**Background**

Small foundries and gearbox makers still check castings by hand, a few points at a time. They want an automated robotic 3D scanning station: a cabinet with a robot arm that carries an optical scanner, and a turntable for the part. A small builder of special machines will make about 60 a year.

**Goals**

- See a part from all round, from level to 45° above.
- Turn parts of up to 100 kg and 500 mm across.
- Hold the first casting, an oil sump, open to view and one way round only. It weighs up to 10 kg, is 301 mm wide and 424 mm high. It stands on a flange with two locating holes, 8 and 10 mm, at 274 mm centres, and has a clamping boss 419 mm up, midway between them.
- Carry 5 kg at a tool face to ISO 9409-1-50-4-M6, so that other sensors can be fitted.
- Keep a 320 x 240 x 12 mm calibration plate where the scanner can see it.

**Constraints**

- Cabinet, fittings and turning part stay within 1,300 x 1,050 mm. The arm may sweep further, and the mains cable is not counted.
- Working height is 850 mm, to match the benches.
- At most 700 kg, and movable on its own wheels.
- Supply: 380 V, three phases and neutral, 2 kW.
- People stand beside it while teaching. The table may then push with no more than 150 N at its outermost corner, and one stop halts everything.
- No cable hangs outside the arm.
- The maker must be able to repair every axis from its own stock.
- The maker's tumbler takes nothing longer than 300 mm.
- Parts and labour should stay under 40,000 euros a station.

## Design

**Seeing all round from one corner**

The scanner sets the layout. I put its two cameras 170 mm apart and toe them in by 12°, so their axes cross 85 / tan 12° = 400 mm ahead of the lens hoods. The middle of each hood's mouth lies 77 mm ahead of the last arm axis. To focus on the near side of a 500 mm part, that axis stands 250 + 400 + 77 = 727 mm from the table's centre. The arm needs room behind it to fold.

With arm and table in line and 974 mm apart, the length is 974 + 250 for the part + 143 behind the arm's axis = 1,367 mm. That breaks the limit of 1,300. On the diagonal of an 1,100 x 900 cabinet the same 974 mm fits. The price is a table close to two edges, so a 500 mm part overhangs each by 50 mm as it turns.

Next comes height. The sump's clamping boss is 1,611 mm above the floor. To look down on it at 45°, the fourth axis must stand about 382 mm out from the first and 683 mm above the shoulder, which is 783 mm away. The upper arm and forearm give 425 + 392 = 817 mm. Bolted straight to the deck, the arm would need 946 mm, so it gets a pedestal 182 mm high.

The deck ties arm and table together, so I want it stiff. A 12 mm plate would bend nine times as much as 25 mm steel. A 40 mm plate would add 110 kg and take the station past 700 kg. I choose 25 mm, on a welded frame of 80 x 80 x 5 tube, with threads for table and pedestal cut straight into the plate. Four castors of 250 kg hang 28 mm clear of the floor until the levelling feet are wound up.

**An arm the shop can mend**

Repair from stock rules out a sealed bought arm. I buy frameless motors, strain wave reducers, bearings, brakes and encoders, and make what lies between.

The shoulder is the hardest case. 5 kg at 917 mm is 45 N m, and the arm's own weight brings the total to about 110 N m, an estimate until the links are weighed. The motor gives 1.65 x 101 x 0.7 = 117 N m for good, so I rate the joint at 115, with a 150 N m peak. The reducer bears 140 N m at low speed.

- J1 lifts nothing. Bringing about 8 kg m² of arm and load, and nearly 3 of the motor's own turning parts as seen through the gearing, to 180°/s in 0.3 s takes some 115 N m, within the peak.
- J3 holds about 45 N m.
- With the load centred 100 mm beyond the tool face, J5 holds 5 x 9.81 x 0.194 = 9.5 N m and J4 about 12 N m.
- J6 sees 5 N m if the load sits 100 mm off its axis.

One joint size throughout would be simplest to stock. But a large joint weighs about 3 kg more than a small one, and three of them at the wrist would add some 75 N m at the shoulder. Six sizes would multiply the spares. I use two: 118 mm barrels for J1 to J3, and 77 mm for J4 to J6, rated at 14 N m.

That makes 180 housings of each size a year. A die-casting tool for each would weigh heavily on a 40,000 euro station, and milling from solid wastes most of the block. So the housings are sand cast in A356 round one core, and only seats, ends, neck and a notch for the motor's leads are milled. The caps carry no load and are printed in PA12. Cases, plates and flanges are turned from 6061, with bearing seat and pilot in one chucking wherever they must agree.

Each neck enters the rim of the part it joins with 0.04 mm of play. In a large rim, twelve M6 cone-point screws bear on seats that lie 0.25 mm nearer the neck's shoulder, and so draw it home. I estimate 18 kN of clamping. Friction then holds 18,000 x 0.15 x 0.0545 = 147 N m, and at the 150 N m peak the cones help, and the dowel can add 3 x 3 x 240 x 0.0485 = 105 N m.

The upper arm is an 86 x 3 mm tube, bonded and cross-pinned into turned collars. At 110 N m it sees about 7 MPa away from the pin holes and some 21 at their edges, where 6061 lasts at about 95. A cast link would need another pattern.

Every joint is hollow. Trunk cable, scanner lead and fibre run through stainless tubes of 17 and 10 mm bore, and unplug under each cap. A joint can be changed without cutting a cable.

**Turning 100 kg gently**

With 100 kg centred 250 mm off the axis, the table's crossed roller bearing carries an equivalent load of about 4 kN, against 76.8 kN static. The platter is 17 mm of 6061 on a 134 mm hub. 1,000 N near its rim, 123 mm beyond the hub, gives 123,000 / (134 x 17² / 6) = 19 MPa.

I could drive the table straight from a gearbox, but its play would then reach the part in full. A 20:1 gearbox with a 20 and 100 tooth spur pair divides that play by five. Speeding up a 100 kg disc to 50°/s in half a second takes about 5 N m, and the drive is rated at 60, with a peak of 120. That surplus is a hazard to people, so in teaching the servo drive safely limits the table to 10°/s and, in the model, still to 30 N m. At the fixture's corner, 250 mm out, that is 120 N. But it is 152 N at the platter's rim, which is outermost once the portal is off, and 234 N at the end of a rest bracket. The limit must come down to 19 N m.

**Holding the sump in open air**

A solid nest would hide the flange. I stand the sump on two brackets between slim uprights, 269 mm above the platter, with a hand screw on the boss above. One peg is round, for the 8 mm hole. The other is a 10 mm diamond, which cannot enter the 8 mm hole. Each peg fits closely over 1 mm only, so a slightly tilted part does not jam. The screw opens 35 mm, and the part needs 18 mm to clear the pegs. Larger parts go on the platter's M6 grid with the portal taken off.

Foot, uprights and top bar are too long for the tumbler. The foot's top edges are chamfered, and so are those of the table's sheet skirt. Other long pieces have their edges broken by hand.

**Putting it together**

The frame is welded, drilled from templates and coated. Switchgear, controller and computer go in before the deck closes the top. Table, hood and pedestal follow. Joints are built on the bench and joined from the base outward, threading cables as they go, each cap last. The skins are slotted and shimmed, because a welded frame scatters by millimetres.

**Check against the brief**

- View to 45° above: within reach on paper, 783 of 817 mm. Level views near the platter are still to be worked out. Coverage round the portal is to be tested.
- 100 kg and 500 mm: met, with 4 of 76.8 kN on the bearing, and 19 MPa in the platter, or about 60 at a hole's edge, where 6061 yields at 240.
- Sump, one way round and open to view: the first is met, as the diamond is 9.94 mm across. The second isn't shown until coverage is tested. 10 kg puts 3 MPa into the brackets, which leaves over 200 for the screw's force.
- 5 kg at the tool face: to be tested. The shoulder has only about 5 N m in hand with the load at 917 mm. A load centred 100 mm beyond the tool face can lie 1,035 mm out, which takes about 6 N m more, so the motor must not hold that pose for long. The controller must therefore set the shoulder's brake whenever the arm stands there, a rule that isn't in the model yet; the brake holds 2 x 101 = 202 N m.
- Tool face and place for the calibration plate: met. To look straight down on the plate, the fourth axis stands some 480 mm from the shoulder.
- Floor space: met, 1,176 x 950 mm with a 500 mm part turning.
- Working height: met, 850 mm.
- Mass and wheels: met, 600 kg on castors good for 1,000 kg.
- Supply: the voltage is met; 2 kW is an estimate to be measured. All units at rated current would draw 11.7 A x 220 V = 2.6 kVA, but less real power. Computer and control supply take up to 3.7 x 220 = 814 W. The arm's supply gives at most 48 x 13 = 624 W, and the table 120 N m x 0.87 rad/s = 105 W. With losses I allow 700 and 200 W for these, which makes about 1.7 kW in all.
- Push: missed with the portal off, at 30 / 0.1975 = 152 N. A limit of 19 N m would give 19 / 0.25 = 76 N at the corner with the portal on, and 19 / 0.1975 = 96 N at the platter's rim, which is outermost with the portal off. Nearer the axis it rises: 106 N at an upright's inner edge and 19 / 0.128 = 148 N at the end of a rest bracket. The last is close, so it is to be checked with a force gauge before anyone teaches beside the table, as is whether a loaded table still turns at so low a limit.
- One stop for arm and table: met, as it drops both contactors and opens the controller's safety input and the table drive's STO.
- No outside cable, repair from stock, tumbler limit: the first stays open, as lead and fibre show for about 55 mm inside the scanner's open bracket, which needs a cover. Two sets of parts mend all six joints, but the table's gear motor and bearing must be stocked too. The last is met: nothing over 300 mm is tumbled.
- Cost: not costed; parts and labour must be priced before release. Two joint sizes, sand castings and printed covers serve it.

Some weak spots stay open. The arm has no hard stops, so software alone protects its cables; each joint needs a stop. At 180°/s the motors turn at 3,030 rpm, while the reducers' lasting torque is already down to 87 and 10 N m at 2,000, so fast moves must be short, and the controller needs a limit for that. The large drive boards' transistors may reach 125 °C at rated current, so their cooling is to be worked out and tested. At nominal centres the spur pair has 0.2 mm of play, or 0.4 mm at a 500 mm part's edge. The drive mount shifts by 0.25 mm, which takes up 0.18 of the 0.2 mm. There is no fence, so full speed needs either one with a door switch or an area scanner, wired to the socket provided. The buyer has yet to choose; until then the safety relay keeps arm and table in their reduced modes.

design.py (build123d, millimetres) builds the pieces and their assembly, and ends with product, the parts list, where each made piece names the folder of its shop programs. Its other words: bodies: what moves as one, the first standing still; joins: how the copies of a body hold; joints: a tree, each at 0 in the pose drawn; after: joints that move first; holds_by: the pair that keeps a setting, or hand, or load; stops: copies that meet at the end of a range; couples: gears, screws, belts and cables; cables: drawn only; order: each copy with the way it comes from, and how far; show: about six seconds of the product at work; carries: the load of its use; yearly: how many are made in a year; spec: the ratings, loads, sizes and flows of such a product; drives: what moves each axis; tools: tool points with their payload; tolerances: datums, sizes and fits that matter, by piece. Part 1 of 6:

FILE: design.py
"""Robotic 3D scanning station: cabinet, six-axis arm, stereo scanner, turntable and portal fixture."""

import math
from functools import cache
from types import SimpleNamespace as Sizes

from build123d import *


# ---------------------------------------------------------------- threads and screws
PITCH = {2: 0.4, 3: 0.5, 4: 0.7, 5: 0.8, 6: 1, 8: 1.25, 10: 1.5, 12: 1.75, 16: 2}
TAP_DRILL = {2: 1.6, 3: 2.5, 4: 3.3, 5: 4.2, 6: 5, 8: 6.8, 10: 8.5, 12: 10.2}
CLEAR = {2: 2.4, 3: 3.4, 4: 4.5, 5: 5.5, 6: 6.6, 8: 9, 10: 11, 12: 12.5, 16: 18}
COUNTERBORE = {3: 6.5, 4: 8, 5: 10, 6: 11, 8: 15, 10: 18}
CAP_HEAD = {2: (3.8, 1.5), 3: (5.5, 2.5), 4: (7, 3), 5: (8.5, 4), 6: (10, 5), 8: (13, 6), 10: (16, 8)}  # ISO 4762: head, key
BUTTON_HEAD = {3: (5.7, 1.65, 2), 4: (7.6, 2.2, 2.5), 5: (9.5, 2.75, 3), 6: (10.5, 3.3, 4), 8: (14, 4.4, 5)}  # ISO 7380: head, height, key
SINK_M5, SINK_M6, SINK_M8, SINK_M10 = 5.5, 6.5, 8.6, 11  # depths of counterbores
SUNK_HEAD = 2.24  # ISO 10642: head over thread diameter
CONE_TIP = 0.25  # ISO 4027: the flat of a cone point over thread diameter
SUNK = 0.3  # heads lie this far under a round face
O_GROOVE = {1: (1.4, 0.8), 1.5: (2, 1.2)}  # width and depth of a face groove, by the O-ring's cord
LEAD_IN = 0.5
SLIP, MILLED_SLIP = 0.04, 0.15  # play of a close and of an easy pilot
BOND = 0.04  # play of a bonded seat
PRESS = 0.03
SEAT_FIT, JOURNAL_FIT, SLIDING_FIT = 0.008, 0.004, 0.02  # ball bearings: interference of tight rings, play of a sliding one
CLINCH, CLINCH_SHANK = {3: (4.2, 6.3, 1.5), 4: (5.4, 7.9, 2)}, 0.9  # self-clinching nuts: hole, body, height
CAST_STOCK, CAST_R = 2, 2.5

# ---------------------------------------------------------------- cabinet
LENGTH, WIDTH, HEIGHT, CORNER = 1100, 900, 850, 60
FLOOR_GAP, PLINTH_H, BAND_H = 70, 70, 100  # the feet are set for the working height of 850
BAND_T, SKIN_T, BEND_R = 2, 1.5, 1.5
EDGE_BREAK = 0.3  # chamfer on the cut edges of sheet and bar that a hand or cable meets
PLINTH_TOP, BAND_Z = FLOOR_GAP + PLINTH_H, HEIGHT - BAND_H
OPENING = 373.5  # half the width of the opening in each end
FLOOR_Z, FLOOR_T = 128, 10
TUBE, TUBE_WALL, TUBE_R, VENT = 80, 5, 10, 8
POST_X, POST_Y = 473, 385
DECK_T, DECK_GAP = 25, 7
PAD, PAD_T = 60, 12
FLOOR_TOP, DECK_TOP = FLOOR_Z + FLOOR_T, HEIGHT - BAND_T
DECK_Z = DECK_TOP - DECK_T
LOW_RAIL_Z, TOP_RAIL_Z = FLOOR_TOP + TUBE / 2, DECK_Z - PAD_T - TUBE / 2
POST_L, POST_Z = TOP_RAIL_Z - LOW_RAIL_Z - TUBE, (TOP_RAIL_Z + LOW_RAIL_Z) / 2
POST_FACE, RAIL_FACE = POST_X + TUBE / 2, POST_Y - TUBE / 2
CROSS_RAILS = (-300, 25, 350)
PADS = [(x, side * POST_Y) for x in (-POST_X, POST_X) for side in (-1, 1)] + [(x, y) for x in CROSS_RAILS[::2] for y in (-40, 200)]
FEET = [(sx * POST_X, sy * POST_Y) for sx in (-1, 1) for sy in (-1, 1)]
FOOT_D, FOOT_H, FOOT_STEM = 60, 17, 150
FOOT_NUT_H = 48  # DIN 6334 M16
CASTORS = [(sx * 385, sy * 320) for sx in (-1, 1) for sy in (-1, 1)]
CASTOR = Sizes(height=100, wheel=75, tread=32, trail=25, plate=(84, 78, 3), holes=(62, 58))

SKIN_Z, SKIN_H, SKIN_LIP = (PLINTH_TOP + BAND_Z) / 2, BAND_Z - PLINTH_TOP - 2, 20
JAMB_Y, JAMB_SCREW_Y, JAMB_SCREW_PITCH = 328, 361, 180  # the skins' ends fold in and are screwed to the posts
JAMB_PLAY, SLOT_PLAY, SHIM = 2, 3, (42, 460)  # room for the welded frame's scatter: a shim fills the first, slots give the second each way
JAMB_X = POST_FACE + JAMB_PLAY
JAMB_SCREWS = [POST_Z + k * JAMB_SCREW_PITCH for k in (-1, 0, 1)]
DOOR_LUG, DOOR_LUG_L = 16, 60  # square bar on the posts, behind both hinges and the latch
HINGE_Z, HINGE_HOLE_Y, HINGE_HOLES = (SKIN_Z - 185, SKIN_Z + 185), RAIL_FACE - DOOR_LUG / 2, 36
HINGE_X, HINGE_Y, HINGE_ARM = 544, 365, 16
DOOR_W, DOOR_H, DOOR_DEEP, DOOR_OPEN = 742, 604, 28.5, 116
BUFFER, BUFFER_Y = (6, 580, 7), -369  # a sponge strip that the latched door squeezes to 5
DOOR_SLOT, DOOR_SLOT_PITCH, DOOR_SLOTS, DOOR_VENT_Z = (18, 6), (25, 15.5), (24, 9), 268
LATCH = Sizes(y=-315, z=448, width=32, height=115, proud=6, cut=(24, 88), screws=102, spindle=-28, cam=28)
PEGS, PEG_Z, PEG, PEG_HEAD, PEG_THREAD = (-212, -38), 626, (12, 22), (22, 4), 13
PEG_BAR = (214, 40, 4)  # spreads the pegs' load behind the door
FANS, FAN_Z, FAN, FAN_T, FAN_HOLES = (-110, 110), 620, 120, 25, 105
SERVICE_Y, SERVICE_Z = (-150, -90, -30, 30, 90), 400  # network, USB, monitor, teach pendant, and guard or area scanner
GLAND, EARTH_AT, EARTH_PITCH = (240, 290), (-400, 265), 35
EARTH_STUD = Sizes(thread=5, length=12, flange=6.5, seat=1, plain=2)  # ISO 13918 PT
RING_TERMINAL = Sizes(hole=5.3, palm=8.5, thick=1.7, reach=16, tube=4.8, barrel=7)  # 4 mm2

PANEL_W, PANEL_H, PANEL_T, PANEL_Z = 724, 85, 3, 795.5
PANEL_SCREWS = [(k * 175, 830) for k in range(-2, 3)] + [(k * 175, 762) for k in (-2, 2)]
PANEL_WINDOW, PANEL_WINDOW_Z = (680, 66), 789
BUTTON_Z, BUTTON_HOLE = 785, 22.3  # IEC 60947-5-1 mounting hole
POWER_Y, STOP_Y, ISOLATOR_Y, KEY_Y = -320, -252, 232, 320
BUTTON_Y = [-170 + 60 * k for k in range(5)]  # they work start, hold, reset, mode and servo on
ISOLATOR, ISOLATOR_HOLES, ISOLATOR_SEAT, STOP_DISC = 64, 48, 4, 56

BACKPLATE, BACKPLATE_Z, BACKPLATE_SCREWS = (990, 480, 2), POST_Z, 440
DIN_Z, DIN_L, DIN_SCREWS = 590, 760, (-365, -30, 365)  # EN 60715 rail 35 x 7.5
DIN_UNITS = Sizes(  # x, width, height, depth
    breaker=(310, 72, 85, 72), contactor=(245, 45, 80, 90), relay=(135, 45, 100, 112), plc=(45, 110, 100, 76),
    switch=(-65, 50, 115, 72), supply=(-140, 63, 125, 114), terminals=(-260, 124, 52, 48))
CONTACTOR_PITCH = 55
SERVO_DRIVE = Sizes(x=60, z=370, size=(50, 160, 150), holes=172)
FILTER = Sizes(x=300, z=370, size=(60, 150, 70), holes=162)
CONTROLLER = Sizes(at=(-190, -130), size=(410, 310, 235), holes=(430, 250))
COMPUTER = Sizes(at=(260, -20), size=(180, 400, 330), holes=(200, 340))

TARGET_AT, TARGET = (-232, -278), (320, 240, 12)
CLIP, CLIP_H, CLIP_WALL, CLIP_FLOOR = 32, 16, 7, 4
PLUG_AT, PLUG_D, PLUG_HOLE = (111, -372), 24, 20

# ---------------------------------------------------------------- turntable and fixture; heights from the top of the deck plate
TABLE_AT, TABLE_D, TABLE_TURN = (350, -250), 395, 45
SKIRT_H, PLATTER_Z, PLATTER_T = 56, 58, 17
TABLE_SEAT, TABLE_HOLE, COVER_HOLE, COVER_SCREWS = 2, 160, 350, 370
SLEW = Sizes(bore=90, outer=210, width=25, rollers=147.5, roller=10, inner_circle=112, outer_circle=187, screws=12)
MODULE, GEAR_TEETH, PINION_TEETH, BACKLASH, GEAR_Z, GEAR_W = 2.5, 100, 20, 0.1, 28, 20
GEAR_HUB, GEAR_SPIGOT, TABLE_BORE = 134, 60, 30
CENTRES = MODULE * (GEAR_TEETH + PINION_TEETH) / 2
MOUNT = Sizes(outer=88, height=22, bore=62, seat=14, circle=75, pilot=40, gearbox_circle=52, deck_hole=64)
PINION_Z, PINION_W, PINION_BORE, KEY = 27, 22.5, 16, 5  # DIN 6885 key 5 x 5
HOME_R, HOME_ANGLE, HOME_GAP, SENSOR_L = 135, 135, 2, 85
GRID = 50
PLATTER_GRID = [(x * GRID, y * GRID) for x in range(-3, 4) for y in (-3, -2, 2, 3) if math.hypot(x, y) * GRID < 185]

FOOT = (485, 120, 27)  # heights from the top of the platter
FOOT_SCREW_X, FOOT_PIN_X, FOOT_PIN, FOOT_PIN_DEEP, FOOT_EDGE = 105, 72, 10, 12, 1
FOOT_PINS = [(side * FOOT_PIN_X, -3) for side in (-1, 1)]  # off the table's axis, so that the fixture goes on one way round only
UPRIGHT, UPRIGHT_X, UPRIGHT_Y, UPRIGHT_SCREWS = (60, 30, 716), 210, 30, 32
TOP_BAR = (484, 32, 58)
TOP_BAR_Z = FOOT[2] + UPRIGHT[2]
FINGER_POCKET, FINGER_POCKET_R = (64, 16, 18), 9  # in the bar's back, beside the knob
REST = Sizes(top=258, high=50, arm=14, reach=128, thick=20, pin_x=137, pin=14, pin_h=11, peg=8, screws=(36, 28))
PEG_L, PEG_PLAY, PEG_LAND = 18, 0.03, (1.5, 2.5, 4)  # a peg fits its hole only between the first two heights, and tapers to the third
PEG_EASE = 0.6  # play of the rest of it, which cannot jam, and keeps the part from falling until it is clamped
DIAMOND, DIAMOND_PLAY, DIAMOND_WAIST, DIAMOND_LAND = 10, 0.06, 7, 1.5  # it takes 0.19 of error in the pitch each way
PEG_PIN = (3, 12)  # through bracket and shank; it clocks the diamond
FRAME_PIN, FRAME_PIN_DEEP, UPRIGHT_PINS = (6, 30), 10, 16  # dowels that locate uprights, top bar and brackets
WORK_Y = UPRIGHT_Y + UPRIGHT[1] / 2 + REST.thick / 2
WORK_Z, WORK_H = REST.top + REST.pin_h, 419
CLAMP = Sizes(block=(64, 26, 40), screws=40, thread=10, length=92, knob=24, knob_h=16, pad=22, pad_h=20, tip=7, tip_l=11, socket=10)
CLAMP_OPEN = 360 * (TOP_BAR_Z - WORK_Z - WORK_H - CLAMP.pad_h) / PITCH[CLAMP.thread]
CLAMP_Y = UPRIGHT_Y + TOP_BAR[1] / 2 + CLAMP.block[1] / 2

# ---------------------------------------------------------------- pedestal and arm
ARM_AT, PEDESTAL_D, PEDESTAL_H, PEDESTAL_WALL = (-433, 329), 180, 182, 8
PEDESTAL_SLOT, PEDESTAL_SLOT_Z, PEDESTAL_SLOT_R = (40, 132), 84, 7
PEDESTAL_TOP, PEDESTAL_FOOT, PEDESTAL_STEP, PEDESTAL_BORE = 22, 15, 6, 110
PEDESTAL_CIRCLE, CABLE_HOLE = 84, 40
BASE_D, BASE_T, BASE_CIRCLE, BASE_DOWEL, BASE_DOWEL_DEEP = 165, 20, 146, 6, 10
SOCKET_PLATE, SOCKET_PLATE_T, SOCKET_PLATE_CIRCLE, SOCKET_CIRCLE, BASE_SOCKETS = 109, 6, 102, 36, (12, 8, 8)  # trunk, scanner's lead, fibre
SHOULDER_H, UPPER_ARM, FOREARM, ELBOW_OFFSET, FLANGE_H = 122, 425, 392, 56, 94
HEADING, UPPER_RISE, FORE_RISE, SCANNER_TURN = -46.5, 124, 14.5, 5
UPPER_TUBE, FORE_TUBE, TUBE_T, TUBE_BOND = 86, 74, 3, 0.4
COLLAR_L, COLLAR_STRAIGHT, COLLAR_SEAT, FORE_COLLAR_L, SPIGOT_L = 30, 18, 13, 14, 22
CROSS_PIN, UPPER_PIN_L, FORE_PIN_L, UPPER_PIN_Z = 4, 10, 8, 22  # two through each bonded lap
NECK_PIN, NECK_PIN_L, NECK_PIN_PROUD = 3, 8, 3  # a dowel in each neck sets the link's angle
DRAW = 0.25  # a neck's conical seats lie this much nearer to its shoulder than the rim's screws, which so draw it home
ELBOW_L, ELBOW_END, ELBOW_WALLS = 75, 76, (12, 7, 5, 5, 5, 6, 9)
SLANT, SEAM_GAP, GASKET_T = 12, 2, 3
CAP_BEAD, CAP_PIP, ELBOW_MARK = (0.6, 3), (8, 2), (5, 7, 56.5)  # proud and wide; across and high; across, from the neck, and its floor from the axis
CAP_LIP, CAP_LIP_WALL, CAP_LIP_PLAY = 3, 1.8, 0.5
REDUCTION, ARM_SPEED = 101, 180  # the flexspline stands still; degrees a second

# Each joint has z along its axis toward the output and x along its branch, from where the two cross.
LARGE = Sizes(
    barrel=118, wall=5, front=60.5, branch=114, branch_face=68, blend=4, seam=-46, cap=-78.5, cap_top=113, cap_wall=4, cap_edge=4,
    ring=116, floor=61, rim=72, rated=115, peak=150,  # lasting: 1.65 N m of the motor x 101 x 0.7; the reducer bears 140
    cup=104, neck_bore=90, radial=6, radial_l=8, radials=12, seat_drill=2,  # 3 N m on each rim screw clamps the shoulder with 18 kN
    bore=110.6, shelf=12, shelf_t=10, notch=(12, 48.5), case=84, case_face=17, case_floor=-19, case_back=-29, skirt=80,
    size=25, reducer=110, circle=102, bolt=4, bolts=12, bolt_l=40, hat=21, hat_bore=90, race=24, race_top=44, rollers=87, roller=5.6,
    teeth=63.5, spline=45, spline_top=55, spline_d=85, wave_hub=7, out_circle=77, out_bolts=16, out_l=25, plug=52, out_seal=(102, 112, 4),
    hat_ring=(92, 1.5), spline_ring=(66, 1.5),  # O-rings inside the reducer's two bolt circles
    stator=70, stack=24, stack_z=-13, overhang=5, gap=51, rotor_bore=40, stator_rim=2,
    bearing=(30, 42, 7), seal=(30, 40, 4), nose_seal=(26, 34, 4), boss=50, shoulder=36, abutment=33, end=29, flats=27, shaft_bore=23,
    snap=(1.5, 2.3), grooves=(43.2, 29, 28),  # flat wire snap rings SB 42, SW 30 and SW 29
    tube=(21, 17), hub=27, tail_bearing=(20, 27, 4), brake=76, brake_h=16, brake_l=20, stud_circle=64, encoder=44,
    board=92, board_hole=24, board_flat=42, last_standoff=10, lead_hole=7,
    lane=45, trunk=5, phase_lead=1.8, port=40, motor_port=(0, -31.5), tube_port=24, branch_port=(32, -4))
SMALL = Sizes(
    barrel=77, wall=4, front=45, branch=74, branch_face=46, blend=3, seam=-31, cap=-59, cap_top=74, cap_wall=3, cap_edge=4,
    ring=75, floor=45.5, rim=54, rated=14, peak=28,  # lasting: what the reducer bears; the motor gives 0.42 N m x 101 x 0.7 = 30
    cup=66, neck_bore=54, radial=4, radial_l=6, radials=8, seat_drill=1.5,  # 1 N m on each rim screw clamps the shoulder with 6 kN
    bore=70.6, shelf=10, shelf_t=8, notch=(10, 32.5), case=56, case_face=14, case_floor=-10, case_back=-16, skirt=53,
    size=14, reducer=70, circle=64, bolt=3, bolts=8, bolt_l=30, hat=17, hat_bore=56, race=19.5, race_top=33, rollers=53, roller=3.6,
    teeth=35.6, spline=34, spline_top=40, spline_d=50, wave_hub=3.5, out_circle=44, out_bolts=8, out_l=20, plug=38, out_seal=(64, 72, 3),
    hat_ring=(57, 1), spline_ring=(37, 1),  # O-rings inside the reducer's two bolt circles
    stator=50, stack=14, stack_z=-5, overhang=4, gap=35, rotor_bore=26, stator_rim=1.6,
    bearing=(20, 27, 4), seal=(20, 26, 4), nose_seal=(17, 23, 3), boss=32, shoulder=24, abutment=22, end=19, flats=17.5, shaft_bore=14,
    snap=(1.2, 1.75), grooves=(27.8, 19.2, 18.2),  # flat wire snap rings SB 27, SW 20 and SW 19
    tube=(13, 10), hub=18, tail_bearing=(12, 18, 4), brake=52, brake_h=12, brake_l=14, stud_circle=44, encoder=28,
    board=65, board_hole=15, board_flat=27, last_standoff=8, lead_hole=5,
    lane=30, trunk=3.5, phase_lead=1.3, port=27, motor_port=(-2.5, -21), tube_port=17, branch_port=(18, -2))
PILOT, AIR_GAP, FLOAT, SKIRT_SEAT, HUB_T, HUB_LIP = 1.5, 0.6, 0.3, 3, 2, 2.5
TUBE_PIN, TUBE_PIN_Z, TUBE_KEY = (2, 6), 1.5, 3  # the cable tube is pinned in its hub, and notched for the key of the encoder's ring
LIP_GRIP, SNAP_PLAY, SNAP_LAND = 0.6, 0.1, 1.5  # of a seal's lip on its shaft; of a snap ring in its groove, and the metal behind it
WAVE_T, WAVE_H, WAVE_FREE = 0.3, 1, 2.5  # the rotor bearings' preload washer: strip, working and free height
LIGHT_PRESS, DISC_PLAY = 0.025, 0.06  # wave generator and encoder rings come off with a puller; the brake's disc slides
FIRST_STANDOFF, SECOND_STANDOFF, STUD, TAIL_T, BOARD_T, CAP_FLOOR = 6, 8, 6, 2, 1.6, 3
STUD_ANGLE, READER_ANGLE, READER, READER_GAP, READER_SCREWS = 60, 120, (8, 18), 0.4, 6
READER_PIN, READER_PINS, READER_PLAY = (2, 8), 14, 0.05  # two dowels through the tail plate set the air gap of both read heads
PHASE_HOLE, PHASE_PITCH, MOTOR_PLUG, PLUG_PITCH = 2.15, 6, (5.3, 13.4, 19), 3.5  # a short lead with half of the motor's plug is soldered into each board
MOTOR_LEAD, BRAKE_PORT, ENCODER_PORTS = 270, 204, (98, 142)
TAIL_WAY, BRAKE_WAY, READER_WAY = 8, 210, 82  # holes for the plugs of brake and reader
SCANNER_LEAD, FIBRE, SLACK_TURN = 3, 2, 32  # the scanner's two cables
LEAD_PLUG, FIBRE_PLUG = (5, 7.5, 19), (5, 24)  # they part under every cap; each half passes tube, board and lane
LANE_Y = {"lead": 9.2, "fibre": 2.3}  # their places beside the trunk
TIE, TIE_HEAD, GROMMET_SQUEEZE = (1, 2.5), 4, 0.4
for j in (LARGE, SMALL):
    j.neck_l = j.rim - j.floor - FLOAT
    j.radial_z = (j.rim - j.floor) / 2  # from the neck's shoulder
    j.groove = j.snap[0] + SNAP_PLAY
    j.front_bearing = j.case_face + PILOT + SNAP_LAND + j.groove
    j.bearing_end = j.front_bearing + j.bearing[2]
    j.seal_z = j.bearing_end + j.groove + 1
    j.wave_top, j.nose = j.spline + j.wave_hub, j.floor - PILOT - 1
    j.out_seal_z = j.plug + 0.5
    j.bearing_seat, j.sliding_seat, j.journal = j.bearing[1] - SEAT_FIT, j.bearing[1] + SLIDING_FIT, j.bearing[0] + JOURNAL_FIT
    j.spring_seat = j.case_floor - j.bearing[2] - WAVE_H
    j.register = j.barrel - 2 * j.wall + 3
    j.register_floor = j.seam + math.ceil(j.register / 2 * math.tan(math.radians(SLANT))) + CAP_LIP + 1
    j.across_flats = j.flats - MILLED_SLIP
    j.brake_back = j.case_back - j.brake_h
    j.tail = j.brake_back - FIRST_STANDOFF
    j.tail_hub = j.tail - j.tail_bearing[2] - 0.5
    j.tube_end = j.tail_hub - 4
    j.board_z = j.tail - TAIL_T - SECOND_STANDOFF
    j.cap_seat = j.board_z - BOARD_T - j.last_standoff

TOOL_D, TOOL_STEP, TOOL_WALL, TOOL_SOCKET_Z = 74, 8, 12, 73
ISO_FACE, ISO_CIRCLE, ISO_RECESS, ISO_PIN = 63, 50, 31.5, 6  # ISO 9409-1-50-4-M6
SCANNER_CABLE_HOLE = 16

# ---------------------------------------------------------------- scanner; x forward and z up from the tool face
BRACKET_W, BRACKET_FRONT, BRACKET_H, BRACKET_T, WEB_T, WEB_SCREWS = 70, 40, 81, 11, 14, 44
BRACKET_PILOT, BRACKET_BACK, BRACKET_TAIL, CORE_SCREW_X, CORE_SCREWS, CORE_PIN_X, CORE_PIN_DEEP = 4, -56, 54, -47, 34, 14, 8
CORE, CORE_X, CORE_WINDOW, CORE_TOP_SCREWS = (76, 50), -17, 40, (60, 36)
CORE_FLOOR, CORE_SOCKETS, CORE_SOCKET_WAY = 8, (-26, -8), 14  # the scanner's lead and fibre unplug under it
SHELL_PLAN = [(62, 52), (30, 116), (14, 131), (-36, 133), (-64, 60)]  # the left half
SHELL_TOP, SHELL_TIP, SHELL_KEEL, SHELL_CHIN, SHELL_WALL, BASEPLATE_T = 136, 109, 52, 15, 3, 6
SHELL_PANEL, HOOD_PANEL, HOOD_BROW = (92, 37, 2), (44, 38, 1), (16, 9)  # raised on the shell's front; sunk in a camera hood's sides; the slope over the projector's window
SHELL_SCREWS = [(x, side * y) for x, y in ((48, 58), (-52, 66)) for side in (-1, 1)]
OPTICS_Z, CAMERA_X, CAMERA_BASE, TOE_IN = 166, 77, 170, 12
LENS_HOOD, LENS_HOOD_L, LENS_MOUTH, MOUNT_RING_T, CAMERA_HOOD_L, HOOD_WALL = 56, 44, 36, 4, 75, 2.5
HOOD_THREAD = Sizes(d=40, pitch=1, length=7, relief=2.5)  # a lens is changed with its hood screwed off
CAMERA, CAMERA_L, CAMERA_FRONT, LENS_D, LENS_L, CAMERA_SCREWS = 29, 36, -58, 34, 48, (22, 16)
PROJECTOR_HOOD, PROJECTOR_HOOD_X, HOOD_EDGE = (138, 98, 73), 7, 10
WINDOW_D, LASER_D, LASER_Y = 42, 19, 37
PROJECTOR, PROJECTOR_X, PROJECTOR_SCREWS = (70, 52, 54), 5, (50, 62)
PROJECTOR_HOOD_SCREWS = [(x, side * 41) for x in (-48, 30) for side in (-1, 1)]
CAMERA_HOOD_SCREWS = [(-72, 21), (-72, -21), (-114, 0)]
HOOD_SPIGOT, SCANNER_FAN, SCANNER_FAN_HOLES, LEAD_HOLE, LEAD_HOLES = 44, 40, 32, 10, [(-40, 32), (-40, -32)]
CAMERA_LEAD, CAMERA_LEAD_HOLE, PATCH_LEAD = (-104, 13), 18, 3.5  # an RJ45 plug passes the bush
SWITCH, SWITCH_AT, SWITCH_HOLES, SFP, SFP_AT = 45, (-10, -57), 38, (54, 14, 9), (4.5, 9)
TRIGGER, TRIGGER_AT, TRIGGER_HOLES = (56, 40), (-8, 56), (48, 32)
TRIGGER_PORTS = Sizes(  # from the board's middle
    inlet=(-12, -14), cameras=((2, -16), (-10, 16)), lasers=((13, -16), (10, 16)), projector=(-22, -7), fan=(-24, 8), switch=(0.5, 16))

# ================================================================ features and standard parts
UP, DOWN = (Align.CENTER, Align.CENTER, Align.MIN), (Align.CENTER, Align.CENTER, Align.MAX)
FLIP = Rot(180, 0, 0)


def polar(radius, angle):
    return radius * math.cos(math.radians(angle)), radius * math.sin(math.radians(angle))


def bolt_circle(diameter, count, start=0):
    return [polar(diameter / 2, start + 360 * k / count) for k in range(count)]


def corners(across, along):
    return [(sx * across / 2, sy * along / 2) for sx in (-1, 1) for sy in (-1, 1)]


def pair(x):
    return [(-x, 0), (x, 0)]


def on_face(spots, z, under=False):
    """Places on a level face; their z points out of it."""
    return [Pos(x, y, z) * (FLIP if under else Rot()) for x, y in spots]


def facing(origin, out, across=None):
    return Plane(origin=origin, z_dir=out, x_dir=across).location


def radially(diameter, z, count):
    """Places round a cylinder; their z points away from its axis."""
    return [Rot(0, 0, 360 * (k + 0.5) / count) * Pos(diameter / 2, 0, z) * Rot(0, 90, 0) for k in range(count)]


def section(*points):
    """The half section of a turned piece, from (diameter, z) or (diameter, z, chamfer)."""
    spots, line = [Vector(p[0] / 2, p[1]) for p in points], []
    for k, (point, spot) in enumerate(zip(points, spots)):
        near = (spots[k - 1], spots[(k + 1) % len(spots)])
        line += [spot + (other - spot).normalized() * point[2] for other in near] if len(point) > 2 else [spot]
    with BuildSketch(Plane.XZ) as sketch:
        with BuildLine():
            Polyline(line, close=True)
        make_face()
    return sketch.sketch


def ring_section(bore, outer, low, high):
    return section((bore, low), (outer, low), (outer, high), (bore, high))


def outline(points, plane=Plane.XY, radius=0):
    with BuildSketch(plane) as sketch:
        with BuildLine():
            Polyline(points, close=True)
        make_face()
        if radius:
            fillet(vertices(), radius)
    return sketch.sketch


def folded(points, radii, thickness, plane=Plane.XY):
    """The section of a bent strip, from its middle line and the inside radius of each bend."""
    with BuildSketch(plane) as sketch:
        with BuildLine():
            FilletPolyline(points, radius=[r + thickness / 2 for r in radii])
        trace(line_width=thickness)
    return sketch.sketch


def drilled(places, diameter, depth):
    with Locations(*places):
        Cylinder(diameter / 2, depth, align=DOWN, mode=Mode.SUBTRACT)


def tapped(places, thread, depth):
    """A blind thread, with its core hole three pitches deeper."""
    drilled(places, thread, depth)
    drilled(places, TAP_DRILL[thread], depth + 3 * PITCH[thread])


def counterbored(places, thread, sink, depth):
    drilled(places, CLEAR[thread], depth)
    drilled(places, COUNTERBORE[thread], sink)


def countersunk(places, thread, depth):
    """For an ISO 10642 head that lies a little under the face."""
    clear, mouth = CLEAR[thread], SUNK_HEAD * thread + 2 * SUNK
    with BuildPart(mode=Mode.PRIVATE) as hole:
        revolve(section((0, -depth), (clear, -depth), (clear, (clear - mouth) / 2), (mouth + 1, 0.5), (0, 0.5)), Axis.Z)
    with Locations(*places):
        add(hole.part, rotation=(0, 0, 45), mode=Mode.SUBTRACT)


def socket(z, key, depth):
    with BuildSketch(Plane.XY.offset(z)) as hexagon:
        RegularPolygon(key / 2, 6, major_radius=False)
    extrude(hexagon.sketch, -depth, mode=Mode.SUBTRACT)


@cache
def make_cap_screw(thread, length):
    head, key = CAP_HEAD[thread]
    with BuildPart() as screw:
        revolve(section((0, -length), (thread, -length, thread / 10), (thread, 0), (head, 0), (head, thread, thread / 12), (0, thread)), Axis.Z)
        socket(thread, key, 0.55 * thread)
    return screw.part


@cache
def make_button_screw(thread, length):
    head, high, key = BUTTON_HEAD[thread]
    with BuildPart() as screw:
        revolve(section((0, -length), (thread, -length, thread / 10), (thread, 0), (head, 0), (head, 0.15 * high), (0.82 * head, 0.6 * high), (0.5 * head, high), (0, high)), Axis.Z)
        socket(high, key, 0.6 * high)
    return screw.part


@cache
def make_sunk_screw(thread, length):
    head = SUNK_HEAD * thread
    with BuildPart() as screw:
        revolve(section((0, -length), (thread, -length, thread / 10), (thread, (thread - head) / 2), (head, 0), (0, 0)), Axis.Z)
        socket(0, BUTTON_HEAD[thread][2], 0.4 * thread)
    return screw.part


def cone_length(thread):
    return thread * (1 - CONE_TIP) / 2


@cache
def make_cone_screw(thread, length):
    """ISO 4027; z = 0 is its top."""
    with BuildPart() as screw:
        revolve(section((0, -length), (CONE_TIP * thread, -length), (thread, cone_length(thread) - length), (thread, 0, thread / 12), (0, 0)), Axis.Z)
        socket(0, thread / 2, 0.4 * thread)
    return screw.part


@cache
def make_o_ring(bore, cord):
    with BuildPart() as ring:
        Torus((bore + cord) / 2, cord / 2)
    return ring.part


@cache
def make_tapping_screw(length):
    with BuildPart() as screw:
        revolve(section((0, -length), (2.9, -length, 0.8), (2.9, 0), (5.6, 0), (5.6, 2.2, 0.9), (0, 2.2)), Axis.Z)
        with Locations((0, 0, 2.2)):
            Box(3, 0.7, 1.2, align=DOWN, mode=Mode.SUBTRACT)
            Box(0.7, 3, 1.2, align=DOWN, mode=Mode.SUBTRACT)
    return screw.part


@cache
def make_nut(thread, flats, height):
    with BuildPart() as nut:
        with BuildSketch():
            RegularPolygon(flats / 2, 6, major_radius=False)
            Circle(thread / 2, mode=Mode.SUBTRACT)
        extrude(amount=height)
    return nut.part


@cache
def make_clinch_nut(thread):
    """z = 0 is the sheet's back."""
    hole, body, height = CLINCH[thread]
    with BuildPart() as nut:
        revolve(section((thread, -CLINCH_SHANK), (hole, -CLINCH_SHANK), (hole, 0), (body, 0), (body, height), (thread, height)), Axis.Z)
    return nut.part


@cache
def make_disc(bore, outer, height):
    with BuildPart() as disc:
        revolve(ring_section(bore, outer, 0, height), Axis.Z)
    return disc.part


@cache
def make_dowel(diameter, length):
    with BuildPart() as pin:
        revolve(section((0, 0), (diameter, 0, diameter / 12), (diameter, length, diameter / 12), (0, length)), Axis.Z)
    return pin.part


def standoff_depth(length, thread):
    return min(length - 1, 2 * thread + 0.5)


@cache
def make_standoff(length, thread=3, flats=5.5, stud=STUD):
    with BuildPart() as standoff:
        with BuildSketch():
            RegularPolygon(flats / 2, 6, major_radius=False)
        extrude(amount=length)
        Cylinder(thread / 2, stud, align=DOWN)
        drilled([Pos(0, 0, length)], thread, standoff_depth(length, thread))
    return standoff.part


@cache
def make_bearing_inner(bore, outer, width):
    """The balls are drawn as one ridge on the inner ring"""
    lip, track = bore + 0.32 * (outer - bore), bore + 0.7 * (outer - bore)
    with BuildPart() as ring:
        revolve(section((bore, 0), (lip, 0), (lip, 0.3 * width), (track, width / 2), (lip, 0.7 * width), (lip, width), (bore, width)), Axis.Z)
    return ring.part


@cache
def make_bearing_outer(bore, outer, width):
    lip, track = bore + 0.6 * (outer - bore), bore + 0.7 * (outer - bore) + 0.04
    with BuildPart() as ring:
        revolve(section((lip, 0), (outer, 0, 0.2), (outer, width, 0.2), (lip, width), (lip, 0.62 * width), (track, width / 2), (lip, 0.38 * width)), Axis.Z)
    return ring.part


def roller_ring(diameter, low, high, rollers, roller, shift=0):
    """The section of a crossed roller bearing's ring; the rollers are drawn as one ridge on the inner ring"""
    middle, half = (low + high) / 2 - shift, 0.7 * roller
    if diameter < rollers:
        return section((diameter, low), (rollers - 0.5, low), (rollers - 0.5, middle - half), (rollers, middle - half), (rollers + 2 * half, middle),
                       (rollers, middle + half), (rollers - 0.5, middle + half), (rollers - 0.5, high), (diameter, high))
    return section((rollers + 0.1, low), (diameter, low, 0.3), (diameter, high, 0.3), (rollers + 0.1, high), (rollers + 0.1, middle + half),
                   (rollers + 0.1 + 2 * half, middle), (rollers + 0.1, middle - half))


# ================================================================ arm joints; both sizes are built alike
def neck_profile(j, z):
    """A link's neck, from its shoulder at z; it enters the rim of an output flange or collar."""
    return [(j.cup - SLIP, z), (j.cup - SLIP, z + j.neck_l, LEAD_IN), (j.neck_bore, z + j.neck_l)]


def neck_pin(j, z):
    return Pos((j.cup + j.neck_bore) / 4, 0, z)


def neck_seats(j, mouth):
    """For the points of the rim's screws, and for the neck's dowel."""
    deep = j.radial_l + SUNK + CONE_TIP * j.radial / 2 + DRAW - (j.ring - j.cup) / 2
    with BuildPart(mode=Mode.PRIVATE) as seat:
        revolve(section((0, -deep - 0.5), (j.seat_drill, -deep - 0.5), (j.seat_drill, j.seat_drill / 2 - deep), (2 * deep + 1, 0.5), (0, 0.5)), Axis.Z)
    with Locations(*[mouth * place for place in radially(j.cup, j.radial_z - DRAW, j.radials)]):
        add(seat.part, mode=Mode.SUBTRACT)
    drilled([mouth * neck_pin(j, j.neck_l)], NECK_PIN, NECK_PIN_L - NECK_PIN_PROUD)


def rim_holes(j, mouth):
    """Threads for the screws that hold a neck, and the hole for its dowel; the mouth's z points into the rim."""
    drilled([mouth * place for place in radially(j.ring, j.radial_z, j.radials)], j.radial, (j.ring - j.cup) / 2 + 1)
    drilled([mouth * neck_pin(j, j.rim - j.floor) * FLIP], NECK_PIN + 0.05, NECK_PIN_PROUD + 0.2)


def o_groove(ring):
    """Middle diameter, width and depth of a face groove; the ring lies against its outer wall."""
    (bore, cord), (width, depth) = ring, O_GROOVE[ring[1]]
    return bore + 2 * cord - width, width, depth


def o_groove_cut(ring, face):
    middle, width, depth = o_groove(ring)
    with BuildSketch(face) as groove:
        Circle((middle + width) / 2)
        Circle((middle - width) / 2, mode=Mode.SUBTRACT)
    extrude(groove.sketch, -depth, mode=Mode.SUBTRACT)


def seam_plane(j, offset=0):
    """The slanted end of a housing; its z points into the cap."""
    return Plane(origin=(0, 0, j.seam), x_dir=(math.cos(math.radians(SLANT)), 0, -math.sin(math.radians(SLANT))),
                 z_dir=(-math.sin(math.radians(SLANT)), 0, -math.cos(math.radians(SLANT)))).offset(offset)


def slanted_ring(j, bore, outer, start, end):
    """A ring about the joint's axis, between two planes that lie parallel to the seam."""
    with BuildPart() as ring:
        revolve(ring_section(bore, outer, j.cap, 0), Axis.Z)
        split(bisect_by=seam_plane(j, start), keep=Keep.TOP)
        split(bisect_by=seam_plane(j, end), keep=Keep.BOTTOM)
    return ring.part


def branch_mouth(j):
    return facing((j.branch_face, 0, 0), (1, 0, 0), (0, 0, 1))


def housing_outside(j, front, face, back):
    """Barrel and branch, blended; the ends are given, so that the foundry's pattern can have more."""
    with BuildPart() as body:
        with Locations((0, 0, back)):
            Cylinder(j.barrel / 2, front + j.blend + 5 - back, align=UP, rotation=(0, 0, 180))
        with Locations(facing((0, 0, 0), (1, 0, 0), (0, 0, 1))):
            Cylinder(j.branch / 2, face, align=UP)
        fillet(body.edges().filter_by(GeomType.BSPLINE), j.blend)
        split(bisect_by=Plane.XY.offset(front), keep=Keep.BOTTOM)
    return body.part


def housing_room(j, stock=0, reach=10):
    """The cored room: barrel and branch, with the shelf that carries the drive standing across it."""
    inside, throat = j.barrel - 2 * j.wall, j.branch - 2 * j.wall
    front = min(inside, j.bore - 2 * stock) if stock else j.bore
    low, seat, rim = j.shelf - j.shelf_t, j.shelf + stock, j.shelf + CAST_STOCK
    with BuildPart() as room:
        revolve(section((0, j.cap - reach), (inside, j.cap - reach), (inside, low), (j.case - 2 * stock, low), (j.case - 2 * stock, seat), (front, seat),
                        (front, j.front + reach), (0, j.front + reach)), Axis.Z)
        rounds = room.edges().filter_by(GeomType.CIRCLE).filter_by(lambda edge: 2 * edge.radius > j.case + 1)
        fillet(rounds.filter_by_position(Axis.Z, low, seat if stock else low), CAST_R)
        with BuildPart(mode=Mode.PRIVATE) as branch:
            revolve(section((0, 0), (throat, 0), (throat, j.branch_face - j.wall - (throat - j.neck_bore) / 2), (j.neck_bore, j.branch_face - j.wall),
                            (j.neck_bore, j.branch_face + j.neck_l + reach), (0, j.branch_face + j.neck_l + reach)), Axis.Z)
        with Locations(facing((0, 0, 0), (1, 0, 0), (0, 0, 1))):
            add(branch.part)
        revolve(section((j.case - 2 * stock, low), (j.barrel - 2, low), (j.barrel - 2, rim), *([] if stock else [(j.bore, rim), (j.bore, seat)]), (j.case - 2 * stock, seat)), Axis.Z, mode=Mode.SUBTRACT)
    return room.part


def housing(j):
    with BuildPart() as body:
        add(housing_outside(j, j.front, j.branch_face, j.cap))
        split(bisect_by=seam_plane(j), keep=Keep.BOTTOM)
        with BuildPart(mode=Mode.PRIVATE) as neck:
            revolve(section((j.neck_bore, 0), *neck_profile(j, 0)), Axis.Z)
        with Locations(branch_mouth(j)):
            add(neck.part)
        add(housing_room(j), mode=Mode.SUBTRACT)
        drilled([Pos(0, 0, j.register_floor)], j.register, j.register_floor - j.cap)  # centres the cap
        drilled([Pos(0, 0, j.front)], j.out_seal[1], j.front - j.out_seal_z)
        with BuildSketch(Plane.XY.offset(j.shelf)):  # lets the motor's leads pass the shelf
            SlotCenterPoint(polar(j.notch[1] - j.notch[0], MOTOR_LEAD), polar(j.notch[1] - j.notch[0] / 2, MOTOR_LEAD), j.notch[0])
        extrude(amount=-j.shelf_t - CAST_R, mode=Mode.SUBTRACT)
        for diameter, z in ((j.out_seal[1], j.front), (j.case, j.shelf)):
            with Locations((0, 0, z)):
                Cone(diameter / 2, diameter / 2 + LEAD_IN, LEAD_IN, align=DOWN, mode=Mode.SUBTRACT)
        drilled(on_face(bolt_circle(j.circle, j.bolts, 180 / j.bolts), j.shelf), j.bolt, j.shelf_t)
        neck_seats(j, branch_mouth(j))
    return body.part


def cap(j):
    studs, lip = bolt_circle(j.stud_circle, 3, STUD_ANGLE), j.register - CAP_LIP_PLAY
    mouth = j.seam + j.barrel / 2 * math.tan(math.radians(SLANT)) + 1
    shoulder = j.seam - j.barrel / 2 * math.tan(math.radians(SLANT)) - 2
    with BuildPart() as body:
        revolve(section((0, mouth), (j.barrel, mouth), (j.barrel, shoulder), (j.cap_top, j.cap), (0, j.cap)), Axis.Z)
        fillet(body.edges().sort_by(Axis.Z)[0], j.cap_edge)
        drilled([Pos(0, 0, j.cap) * FLIP], j.cap_top - 3 * j.cap_edge, 0.6)
        revolve(section((0, mouth), (j.barrel - 2 * j.cap_wall, mouth), (j.barrel - 2 * j.cap_wall, shoulder), (j.cap_top - 2 * j.cap_wall, j.cap + 2.6, 1.5), (0, j.cap + 2.6)), Axis.Z, mode=Mode.SUBTRACT)
        split(bisect_by=seam_plane(j, SEAM_GAP), keep=Keep.TOP)
        add(slanted_ring(j, j.barrel - j.cap_wall, j.barrel + 2 * CAP_BEAD[0], SEAM_GAP, SEAM_GAP + CAP_BEAD[1]))
        if j is SMALL:
            revolve(section((0, j.cap + 1), (CAP_PIP[0], j.cap + 1), (CAP_PIP[0], j.cap + 0.6 - CAP_PIP[1], 1), (0, j.cap + 0.6 - CAP_PIP[1])), Axis.Z)
        add(slanted_ring(j, lip - 2 * CAP_LIP_WALL, j.barrel - j.cap_wall, SEAM_GAP, SEAM_GAP + CAP_LIP_WALL))
        add(slanted_ring(j, lip - 2 * CAP_LIP_WALL, lip, -CAP_LIP, SEAM_GAP))  # takes a knock off the standoffs
        with Locations(*on_face(studs, j.cap_seat)):
            Cylinder(5, j.cap_seat - j.cap - 1, align=DOWN)
        counterbored(on_face(studs, j.cap, under=True), 3, j.cap_seat - j.cap - CAP_FLOOR, j.cap_seat - j.cap)
    return body.part


def gasket(j):
    """At its free thickness; cap and housing squeeze it by a third, to the seam's gap."""
    stretch = 1 / math.cos(math.radians(SLANT))
    with BuildPart() as sheet:
        with BuildSketch():
            for radius, mode in ((j.barrel / 2 - 0.3, Mode.ADD), (j.register / 2, Mode.SUBTRACT)):
                SlotOverall(2 * radius * stretch, 2 * radius, mode=mode)
        extrude(amount=GASKET_T)
    return sheet.part


def lead_hole_z(j):
    return j.case_floor + j.lead_hole / 2 + 0.5


def lead_mouth(j):
    return Rot(0, 0, MOTOR_LEAD) * Pos(j.case / 2, 0, lead_hole_z(j)) * Rot(0, 90, 0)


def motor_case(j):
    nose, ledge = j.case_face + PILOT - FLOAT, j.stator - j.stator_rim
    with BuildPart() as case:
        revolve(section((j.abutment, j.case_back), (j.skirt - SLIP, j.case_back, 0.4), (j.skirt - SLIP, j.case_back + SKIRT_SEAT), (j.case - MILLED_SLIP, j.case_back + SKIRT_SEAT, 0.4),
                        (j.case - MILLED_SLIP, j.shelf), (j.reducer, j.shelf, 0.3), (j.reducer, j.case_face, 0.3),
                        (j.skirt - SLIP, j.case_face), (j.skirt - SLIP, nose, 0.4), (j.stator + 0.05, nose, LEAD_IN), (j.stator + 0.05, j.stack_z), (ledge, j.stack_z),
                        (ledge, j.case_floor), (j.sliding_seat, j.case_floor, LEAD_IN), (j.sliding_seat, j.spring_seat), (j.abutment, j.spring_seat)), Axis.Z)
        drilled(on_face(bolt_circle(j.circle, j.bolts, 180 / j.bolts), j.case_face), CLEAR[j.bolt], j.case_face - j.shelf)
        drilled(on_face(bolt_circle(j.stud_circle, 3), j.case_floor), 3, j.case_floor - j.case_back)
        drilled([lead_mouth(j)], j.lead_hole, (j.case - ledge) / 2 + 1)
    return case.part


def bearing_plate(j, grooved=True):
    """The front bearing lies between a shoulder and a snap ring, and takes the wave generator's thrust both ways."""
    recess, top, groove = j.case_face + PILOT, j.seal_z + j.seal[2] + LEAD_IN, j.front_bearing - j.groove
    with BuildPart() as plate:
        revolve(section((j.skirt, j.case_face, 0.4), (j.reducer, j.case_face, 0.3), (j.reducer, j.hat, 0.3), (j.hat_bore - SLIP, j.hat), (j.hat_bore - SLIP, j.hat + PILOT, 0.4),
                        (j.boss, j.hat + PILOT), (j.boss, top, LEAD_IN), (j.seal[1], top, LEAD_IN), (j.seal[1], j.seal_z), (j.shoulder, j.seal_z), (j.shoulder, j.bearing_end),
                        (j.bearing_seat, j.bearing_end), (j.bearing_seat, j.front_bearing), (j.grooves[0], j.front_bearing), (j.grooves[0], groove), (j.bearing_seat, groove),
                        (j.bearing_seat, recess, 0.3), (j.skirt, recess)), Axis.Z)
        drilled(on_face(bolt_circle(j.circle, j.bolts, 180 / j.bolts), j.hat), CLEAR[j.bolt], j.hat - j.case_face)
        if grooved:
            o_groove_cut(j.hat_ring, Plane.XY.offset(j.hat))
    return plate.part


def flatted(j, z, play=0):
    """The bore that fits the rotor shaft's ends, with two flats."""
    with BuildSketch(Plane.XY.offset(z)) as sketch:
        Circle((j.end + play) / 2)
        Rectangle(j.flats, 2 * j.end, mode=Mode.INTERSECT)
    return sketch.sketch


def nose_root(j):
    return j.wave_top + j.groove + 1


def rotor_shaft(j, stock=0):
    """stock is left on the journals and the nose for grinding."""
    ground, nose, edge = j.journal + 2 * stock, j.nose_seal[0] + 2 * stock, 0.3 + stock
    tail, journal = j.tail + 1, j.case_floor - j.bearing[2] - 1
    collar, seat = j.stack_z + j.stack + 2, j.rotor_bore - BOND
    with BuildPart() as shaft:
        revolve(section((j.shaft_bore, tail), (j.end, tail, 0.4), (j.end, journal), (ground, journal, edge), (ground, j.case_floor), (j.abutment, j.case_floor),
                        (j.abutment, j.stack_z - 2), (seat, j.stack_z - 2, LEAD_IN), (seat, collar), (j.rotor_bore + 3, collar), (j.rotor_bore + 3, collar + 2), (j.abutment, collar + 2),
                        (j.abutment, j.front_bearing), (ground, j.front_bearing), (ground, j.spline, edge), (j.end, j.spline), (j.end, nose_root(j), 0.2), (nose, nose_root(j)),
                        (nose, j.nose, edge + 0.3), (j.shaft_bore, j.nose)), Axis.Z)
        for diameter, z in zip(j.grooves[1:], (j.bearing_end, j.wave_top)):
            revolve(ring_section(diameter, j.abutment, z, z + j.groove), Axis.Z, mode=Mode.SUBTRACT)
        for low, high in ((j.spline, nose_root(j)), (tail, j.case_back - 1)):  # flats for the wave generator and the brake
            with Locations(*[(side * (j.across_flats / 2 + 2), 0, low) for side in (-1, 1)]):
                Box(4, j.end, high - low, align=UP, mode=Mode.SUBTRACT)
    return shaft.part


def output_flange(j, grooved=True):
    """The output seal's lip runs on its hard-anodised plug."""
    (plug, _, seal), bore, cover = j.out_seal, j.nose_seal[1], j.bore - 0.6
    web = j.out_seal_z + seal + 0.5
    with BuildPart() as flange:
        revolve(section((bore, j.spline_top, 0.3), (j.spline_d, j.spline_top), (j.spline_d, j.plug, LEAD_IN), (plug, j.plug, LEAD_IN), (plug, web), (cover, web), (cover, j.floor),
                        (j.ring, j.floor), (j.ring, j.rim), (j.cup, j.rim, LEAD_IN), (j.cup, j.floor), (bore, j.floor, 0.3)), Axis.Z)
        drilled(on_face(bolt_circle(j.out_circle, j.out_bolts), j.floor), CLEAR[j.bolt], j.floor - j.spline_top)
        rim_holes(j, Pos(0, 0, j.rim) * FLIP)
        if grooved:
            o_groove_cut(j.spline_ring, Plane(Pos(0, 0, j.spline_top) * FLIP))
    return flange.part


def tube_pin(j, diameter):
    return facing((diameter / 2, 0, j.floor + HUB_T + TUBE_PIN_Z), (1, 0, 0))


def tube_hub(j):
    """Holds the cable tube square; it lies under the output screws and comes out with the tube."""
    pilot, seat, back, top = j.nose_seal[1] - SLIP, j.tail_bearing[0], j.floor - PILOT, j.floor + HUB_T
    with BuildPart() as hub:
        revolve(section((seat, back, 0.1), (pilot, back, 0.3), (pilot, j.floor), (j.spline_d, j.floor), (j.spline_d, top), (j.hub, top), (j.hub, j.rim, LEAD_IN),
                        (j.tube[1], j.rim, 1.5), (j.tube[1], j.rim - HUB_LIP), (seat, j.rim - HUB_LIP)), Axis.Z)
        drilled(on_face(bolt_circle(j.out_circle, j.out_bolts), top), CLEAR[j.bolt], HUB_T)
        drilled([tube_pin(j, j.hub)], TUBE_PIN[0], (j.hub - j.tube[1]) / 2)
    return hub.part

def cable_tube(j):
    """Its tail slides in the tail bearing."""
    (outer, bore), seat, end = j.tube, j.tail_bearing[0], j.rim - HUB_LIP - FLOAT
    with BuildPart() as tube:
        revolve(section((bore, j.tube_end, 0.3), (seat - SLIDING_FIT, j.tube_end, 0.3), (seat - SLIDING_FIT, j.tail + 1), (outer, j.tail + 1), (outer, j.floor - PILOT),
                        (seat + PRESS, j.floor - PILOT), (seat + PRESS, end, 0.3), (bore, end, 0.3)), Axis.Z)
        drilled([tube_pin(j, outer)], TUBE_PIN[0], outer / 2)
        with Locations((0, 0, j.tube_end)):
            Box(outer, TUBE_KEY, j.tail_hub - j.tube_end, align=(Align.MIN, Align.CENTER, Align.MIN), mode=Mode.SUBTRACT)
    return tube.part


def reader_place(j):
    return Rot(0, 0, READER_ANGLE) * Pos(j.encoder / 2 + READER_GAP + READER[0] / 2, 0, j.tail)


def reader_screws(j, z):
    return [reader_place(j) * Pos(0, side * READER_SCREWS / 2, z) for side in (-1, 1)]


def reader_pins(j, z):
    return [reader_place(j) * Pos(0, side * READER_PINS / 2, z) for side in (-1, 1)]


def tail_way(j, angle):
    return polar(j.stud_circle / 2, angle)


def tail_plate(j):
    """Its skirt covers the brake, and centres tail bearing and readers on the motor case."""
    _, outer, width = j.tail_bearing
    seat, mouth, rim = outer - SEAT_FIT, j.case_back + SKIRT_SEAT - LEAD_IN, j.case - MILLED_SLIP
    with BuildPart() as plate:
        revolve(section((seat, j.tail, 0.4), (j.skirt, j.tail), (j.skirt, mouth, 0.3), (rim, mouth), (rim, j.tail - TAIL_T, LEAD_IN), (outer + 5, j.tail - TAIL_T), (outer + 5, j.tail_hub),
                        (outer - 2, j.tail_hub), (outer - 2, j.tail - width), (seat, j.tail - width)), Axis.Z)
        drilled(on_face(bolt_circle(j.stud_circle, 3, STUD_ANGLE), j.tail), CLEAR[3], TAIL_T)
        drilled(reader_screws(j, 0), CLEAR[2], TAIL_T)
        drilled(reader_pins(j, 0), READER_PIN[0], TAIL_T)
        drilled(on_face([tail_way(j, angle) for angle in (BRAKE_WAY, READER_WAY)], j.tail), TAIL_WAY, TAIL_T)
    return plate.part


def grommet(j):
    """In the board's middle it grips the cables, so that their twist stops short of the plugs. The knife slit that lets them in is left out"""
    with BuildPart() as ring:
        with BuildSketch():
            Circle((j.board_hole + GROMMET_SQUEEZE) / 2)
            Circle(j.trunk / 2 + 1, mode=Mode.SUBTRACT)
        extrude(amount=GASKET_T)
    return ring.part


def drive_board(j):
    """The flat leaves room for the trunk cable on the side of the branch."""
    with BuildPart() as board:
        with BuildSketch():
            Circle(j.board / 2)
            with Locations((j.board_flat, 0)):
                Rectangle(j.board, j.board, align=(Align.MIN, Align.CENTER), mode=Mode.SUBTRACT)
            Circle(j.board_hole / 2, mode=Mode.SUBTRACT)
            with Locations(*bolt_circle(j.stud_circle, 3, STUD_ANGLE)):
                Circle(1.6, mode=Mode.SUBTRACT)
            with Locations((j.motor_port[0], -j.motor_port[1])), GridLocations(PHASE_PITCH, 0, 3, 1):
                Circle(PHASE_HOLE / 2, mode=Mode.SUBTRACT)
        extrude(amount=BOARD_T)
    return board.part


def make_large_housing(): return housing(LARGE)
def make_small_housing(): return housing(SMALL)
def make_large_cap(): return cap(LARGE)
def make_small_cap(): return cap(SMALL)
def make_large_gasket(): return gasket(LARGE)
def make_small_gasket(): return gasket(SMALL)
def make_large_motor_case(): return motor_case(LARGE)
def make_small_motor_case(): return motor_case(SMALL)
def make_large_bearing_plate(): return bearing_plate(LARGE)
def make_small_bearing_plate(): return bearing_plate(SMALL)
def make_large_rotor_shaft(): return rotor_shaft(LARGE)
def make_small_rotor_shaft(): return rotor_shaft(SMALL)
def make_large_output_flange(): return output_flange(LARGE)
def make_small_output_flange(): return output_flange(SMALL)
def make_large_tube_hub(): return tube_hub(LARGE)
def make_small_tube_hub(): return tube_hub(SMALL)
def make_large_grommet(): return grommet(LARGE)
def make_small_grommet(): return grommet(SMALL)
def make_large_cable_tube(): return cable_tube(LARGE)
def make_small_cable_tube(): return cable_tube(SMALL)
def make_large_tail_plate(): return tail_plate(LARGE)
def make_small_tail_plate(): return tail_plate(SMALL)
def make_large_drive_board(): return drive_board(LARGE)
def make_small_drive_board(): return drive_board(SMALL)


# ---------------------------------------------------------------- bought parts of a joint
# teeth, the wave generator's oval, the seals between the reducer's own rings, and the brake's coil and springs are left out
def make_stator(j):
    with BuildPart() as stack:
        revolve(ring_section(j.gap, j.stator, j.stack_z, j.stack_z + j.stack), Axis.Z)
        with Locations((0, 0, j.stack_z)), PolarLocations(j.gap / 2, 18):
            Box(2.4, 1.2, j.stack, align=UP, mode=Mode.SUBTRACT)  # slot mouths
    return stack.part


def make_windings(j):
    inner, outer, edge = j.gap + 2.6, j.stator - 2 * j.stator_rim, 0.3 * j.overhang
    with BuildPart() as windings:
        for root, tip in ((j.stack_z, j.stack_z - j.overhang), (j.stack_z + j.stack, j.stack_z + j.stack + j.overhang)):
            revolve(section((inner, root), (outer, root), (outer, tip, edge), (inner, tip, edge)), Axis.Z)
    return windings.part


def make_rotor(j):
    outer = j.gap - 2 * AIR_GAP
    with BuildPart() as rotor:
        revolve(ring_section(j.rotor_bore, outer, j.stack_z - 2, j.stack_z + j.stack + 2), Axis.Z)
        with Locations((0, 0, j.stack_z - 2)), PolarLocations(outer / 2, 20):
            Box(3, 0.6, j.stack + 4, align=UP, mode=Mode.SUBTRACT)  # between the magnets
    return rotor.part


def make_lead_sleeve(j):
    with BuildPart() as sleeve:
        revolve(ring_section(j.lead_hole - 2, j.lead_hole + 0.1, (j.stator - j.case) / 2 + 0.1, -0.3), Axis.Z)
    return sleeve.part


def make_flexspline(j):
    inner, top = j.teeth - 1.5, j.spline_top - 0.5
    with BuildPart() as hat:
        revolve(section((j.hat_bore, j.hat), (j.reducer, j.hat), (j.reducer, j.race), (inner + 1, j.race), (inner + 1, j.spline), (j.teeth, j.spline), (j.teeth, top),
                        (inner, top), (inner, j.race - 0.5), (j.hat_bore, j.race - 0.5)), Axis.Z)
        drilled(on_face(bolt_circle(j.circle, j.bolts, 180 / j.bolts), j.race), j.bolt + 0.5, j.race - j.hat)
    return hat.part


def make_circular_spline(j):
    with BuildPart() as ring:
        revolve(section((j.teeth + 0.1, j.spline), (j.spline_d - 0.02, j.spline), (j.spline_d - 0.02, j.spline_top, 0.4), (j.teeth + 0.1, j.spline_top)), Axis.Z)
        drilled(on_face(bolt_circle(j.out_circle, j.out_bolts), j.spline_top), j.bolt + 0.5, j.spline_top - j.spline)
    return ring.part


def make_wave_generator(j):
    outer, top = j.teeth - 1.6, j.spline_top - 0.5
    with BuildPart() as cam:
        revolve(section((0, j.spline), (outer, j.spline, 0.4), (outer, top, 0.4), (0.94 * outer, top), (0.94 * outer, top - 1), (0.8 * outer, top - 1), (0.8 * outer, top),
                        (j.end + 6, top), (j.end + 6, j.wave_top), (0, j.wave_top)), Axis.Z)
        extrude(flatted(j, j.spline, -LIGHT_PRESS), j.wave_hub, mode=Mode.SUBTRACT)
    return cam.part


def make_output_bearing_outer(j):
    with BuildPart() as ring:
        revolve(roller_ring(j.reducer, j.race, j.race_top, j.rollers, j.roller), Axis.Z)
        drilled(on_face(bolt_circle(j.circle, j.bolts, 180 / j.bolts), j.race_top), j.bolt + 0.5, j.race_top - j.race)
    return ring.part


def make_output_bearing_inner(j):
    with BuildPart() as ring:
        revolve(roller_ring(j.teeth + 2, j.race + j.spline - j.race_top, j.spline, j.rollers, j.roller, j.spline - j.race_top), Axis.Z)
        drilled(on_face(bolt_circle(j.out_circle, j.out_bolts), j.spline), j.bolt, 2.75 * j.bolt)
    return ring.part


def make_lip_seal(bore, outer, width):
    """The lip faces +z."""
    with BuildPart() as seal:
        revolve(section((bore + 1, 0), (outer + 0.15, 0), (outer + 0.15, width), (outer - 1.6, width), (outer - 1.6, 1), (bore + 2, 1), (bore + 1.6, width - 0.5),
                        (bore - LIP_GRIP, width - 0.5), (bore - LIP_GRIP, width - 1.2)), Axis.Z)
    return seal.part


def make_snap_ring(j, groove, in_bore=False):
    thick, width = j.snap
    bore = groove - 2 * width if in_bore else groove
    with BuildPart() as ring:
        revolve(ring_section(bore, bore + 2 * width, 0, thick), Axis.Z, 335 if in_bore else 350)
    return ring.part


def on_skirt(j, angle, thick):
    """Where a plug lies against the tail plate's skirt, under the tie; it reaches toward the cap."""
    return Rot(0, 0, angle) * Pos((j.case - MILLED_SLIP + thick) / 2, 0, j.case_back - 2)


def motor_plug_place(j):
    return on_skirt(j, MOTOR_LEAD, MOTOR_PLUG[0])


def lane_plug_size(kind):
    return LEAD_PLUG if kind == "lead" else FIBRE_PLUG


def lane_plug_place(j, kind):
    return on_skirt(j, math.degrees(LANE_Y[kind] / j.lane), lane_plug_size(kind)[0])


def make_plug(thick, wide, length):
    """Both halves, mated."""
    with BuildPart() as plug:
        with BuildSketch():
            RectangleRounded(thick, wide, 1)
        extrude(amount=-length)
    return plug.part


def make_fibre_plug():
    """Both ferrules in their sleeve, mated."""
    diameter, length = FIBRE_PLUG
    with BuildPart() as plug:
        revolve(section((0, 0), (diameter, 0, 0.8), (diameter, -length, 0.8), (0, -length)), Axis.Z)
    return plug.part


def make_cable_tie(j):
    """Round the tail plate's skirt, the three plugs and the trunk."""
    plugs = [tuple((place * Pos(*spot)).position)[:2] for place, (thick, wide, _) in ((motor_plug_place(j), MOTOR_PLUG), (lane_plug_place(j, "lead"), LEAD_PLUG))
             for spot in corners(thick - 2, wide - 2)]
    skirt = (j.case - MILLED_SLIP) / 2
    held = [((0, 0), skirt), ((j.lane, j.branch_port[1]), j.trunk / 2), (tuple(lane_plug_place(j, "fibre").position)[:2], FIBRE_PLUG[0] / 2), *[(spot, 1) for spot in plugs]]
    with BuildPart() as tie:
        with BuildSketch():
            for band, mode in ((TIE[0], Mode.ADD), (0, Mode.SUBTRACT)):
                make_hull([Edge.make_circle(radius + band, Plane(origin=spot, x_dir=(1, 0, 0) if spot == (0, 0) else (-1, 1, 0))) for spot, radius in held], mode=mode)
        extrude(amount=TIE[1] / 2, both=True)
        with Locations(Rot(0, 0, 90) * Pos(skirt + (TIE_HEAD + TIE[0]) / 2, 0)):
            Box(TIE_HEAD, TIE_HEAD, TIE_HEAD)
    return tie.part


def wave_washer_sizes(j):
    bore, outer, _ = j.bearing
    return outer - 0.4, (bore + outer) / 2


def make_wave_washer(j):
    rise = (WAVE_H - WAVE_T) / 2
    rims = [Edge.make_spline([(*polar(d / 2, a), rise * (1 + math.cos(math.radians(3 * a)))) for a in range(0, 360, 10)], periodic=True) for d in wave_washer_sizes(j)]
    with BuildPart() as washer:
        extrude(Face.make_surface_from_curves(*rims), WAVE_T, dir=(0, 0, 1))
    return washer.part


def brake_screw_z(j):
    return j.brake_back + 4


def make_brake(j):
    room, disc = j.stud_circle - 7, j.case_back - 1.5
    with BuildPart() as brake:
        revolve(section((j.end + 1, j.case_back), (j.brake, j.case_back), (j.brake, j.brake_back, 0.6), (j.end + 1, j.brake_back), (j.end + 1, disc - 3.3),
                        (room, disc - 3.3), (room, disc + 0.3), (j.end + 1, disc + 0.3)), Axis.Z)
        counterbored(on_face(bolt_circle(j.stud_circle, 3), j.brake_back, under=True), 3, brake_screw_z(j) - j.brake_back, j.brake_h)
        drilled(on_face(bolt_circle(j.stud_circle, 3, STUD_ANGLE), j.brake_back, under=True), 3, STUD + 1)
    return brake.part
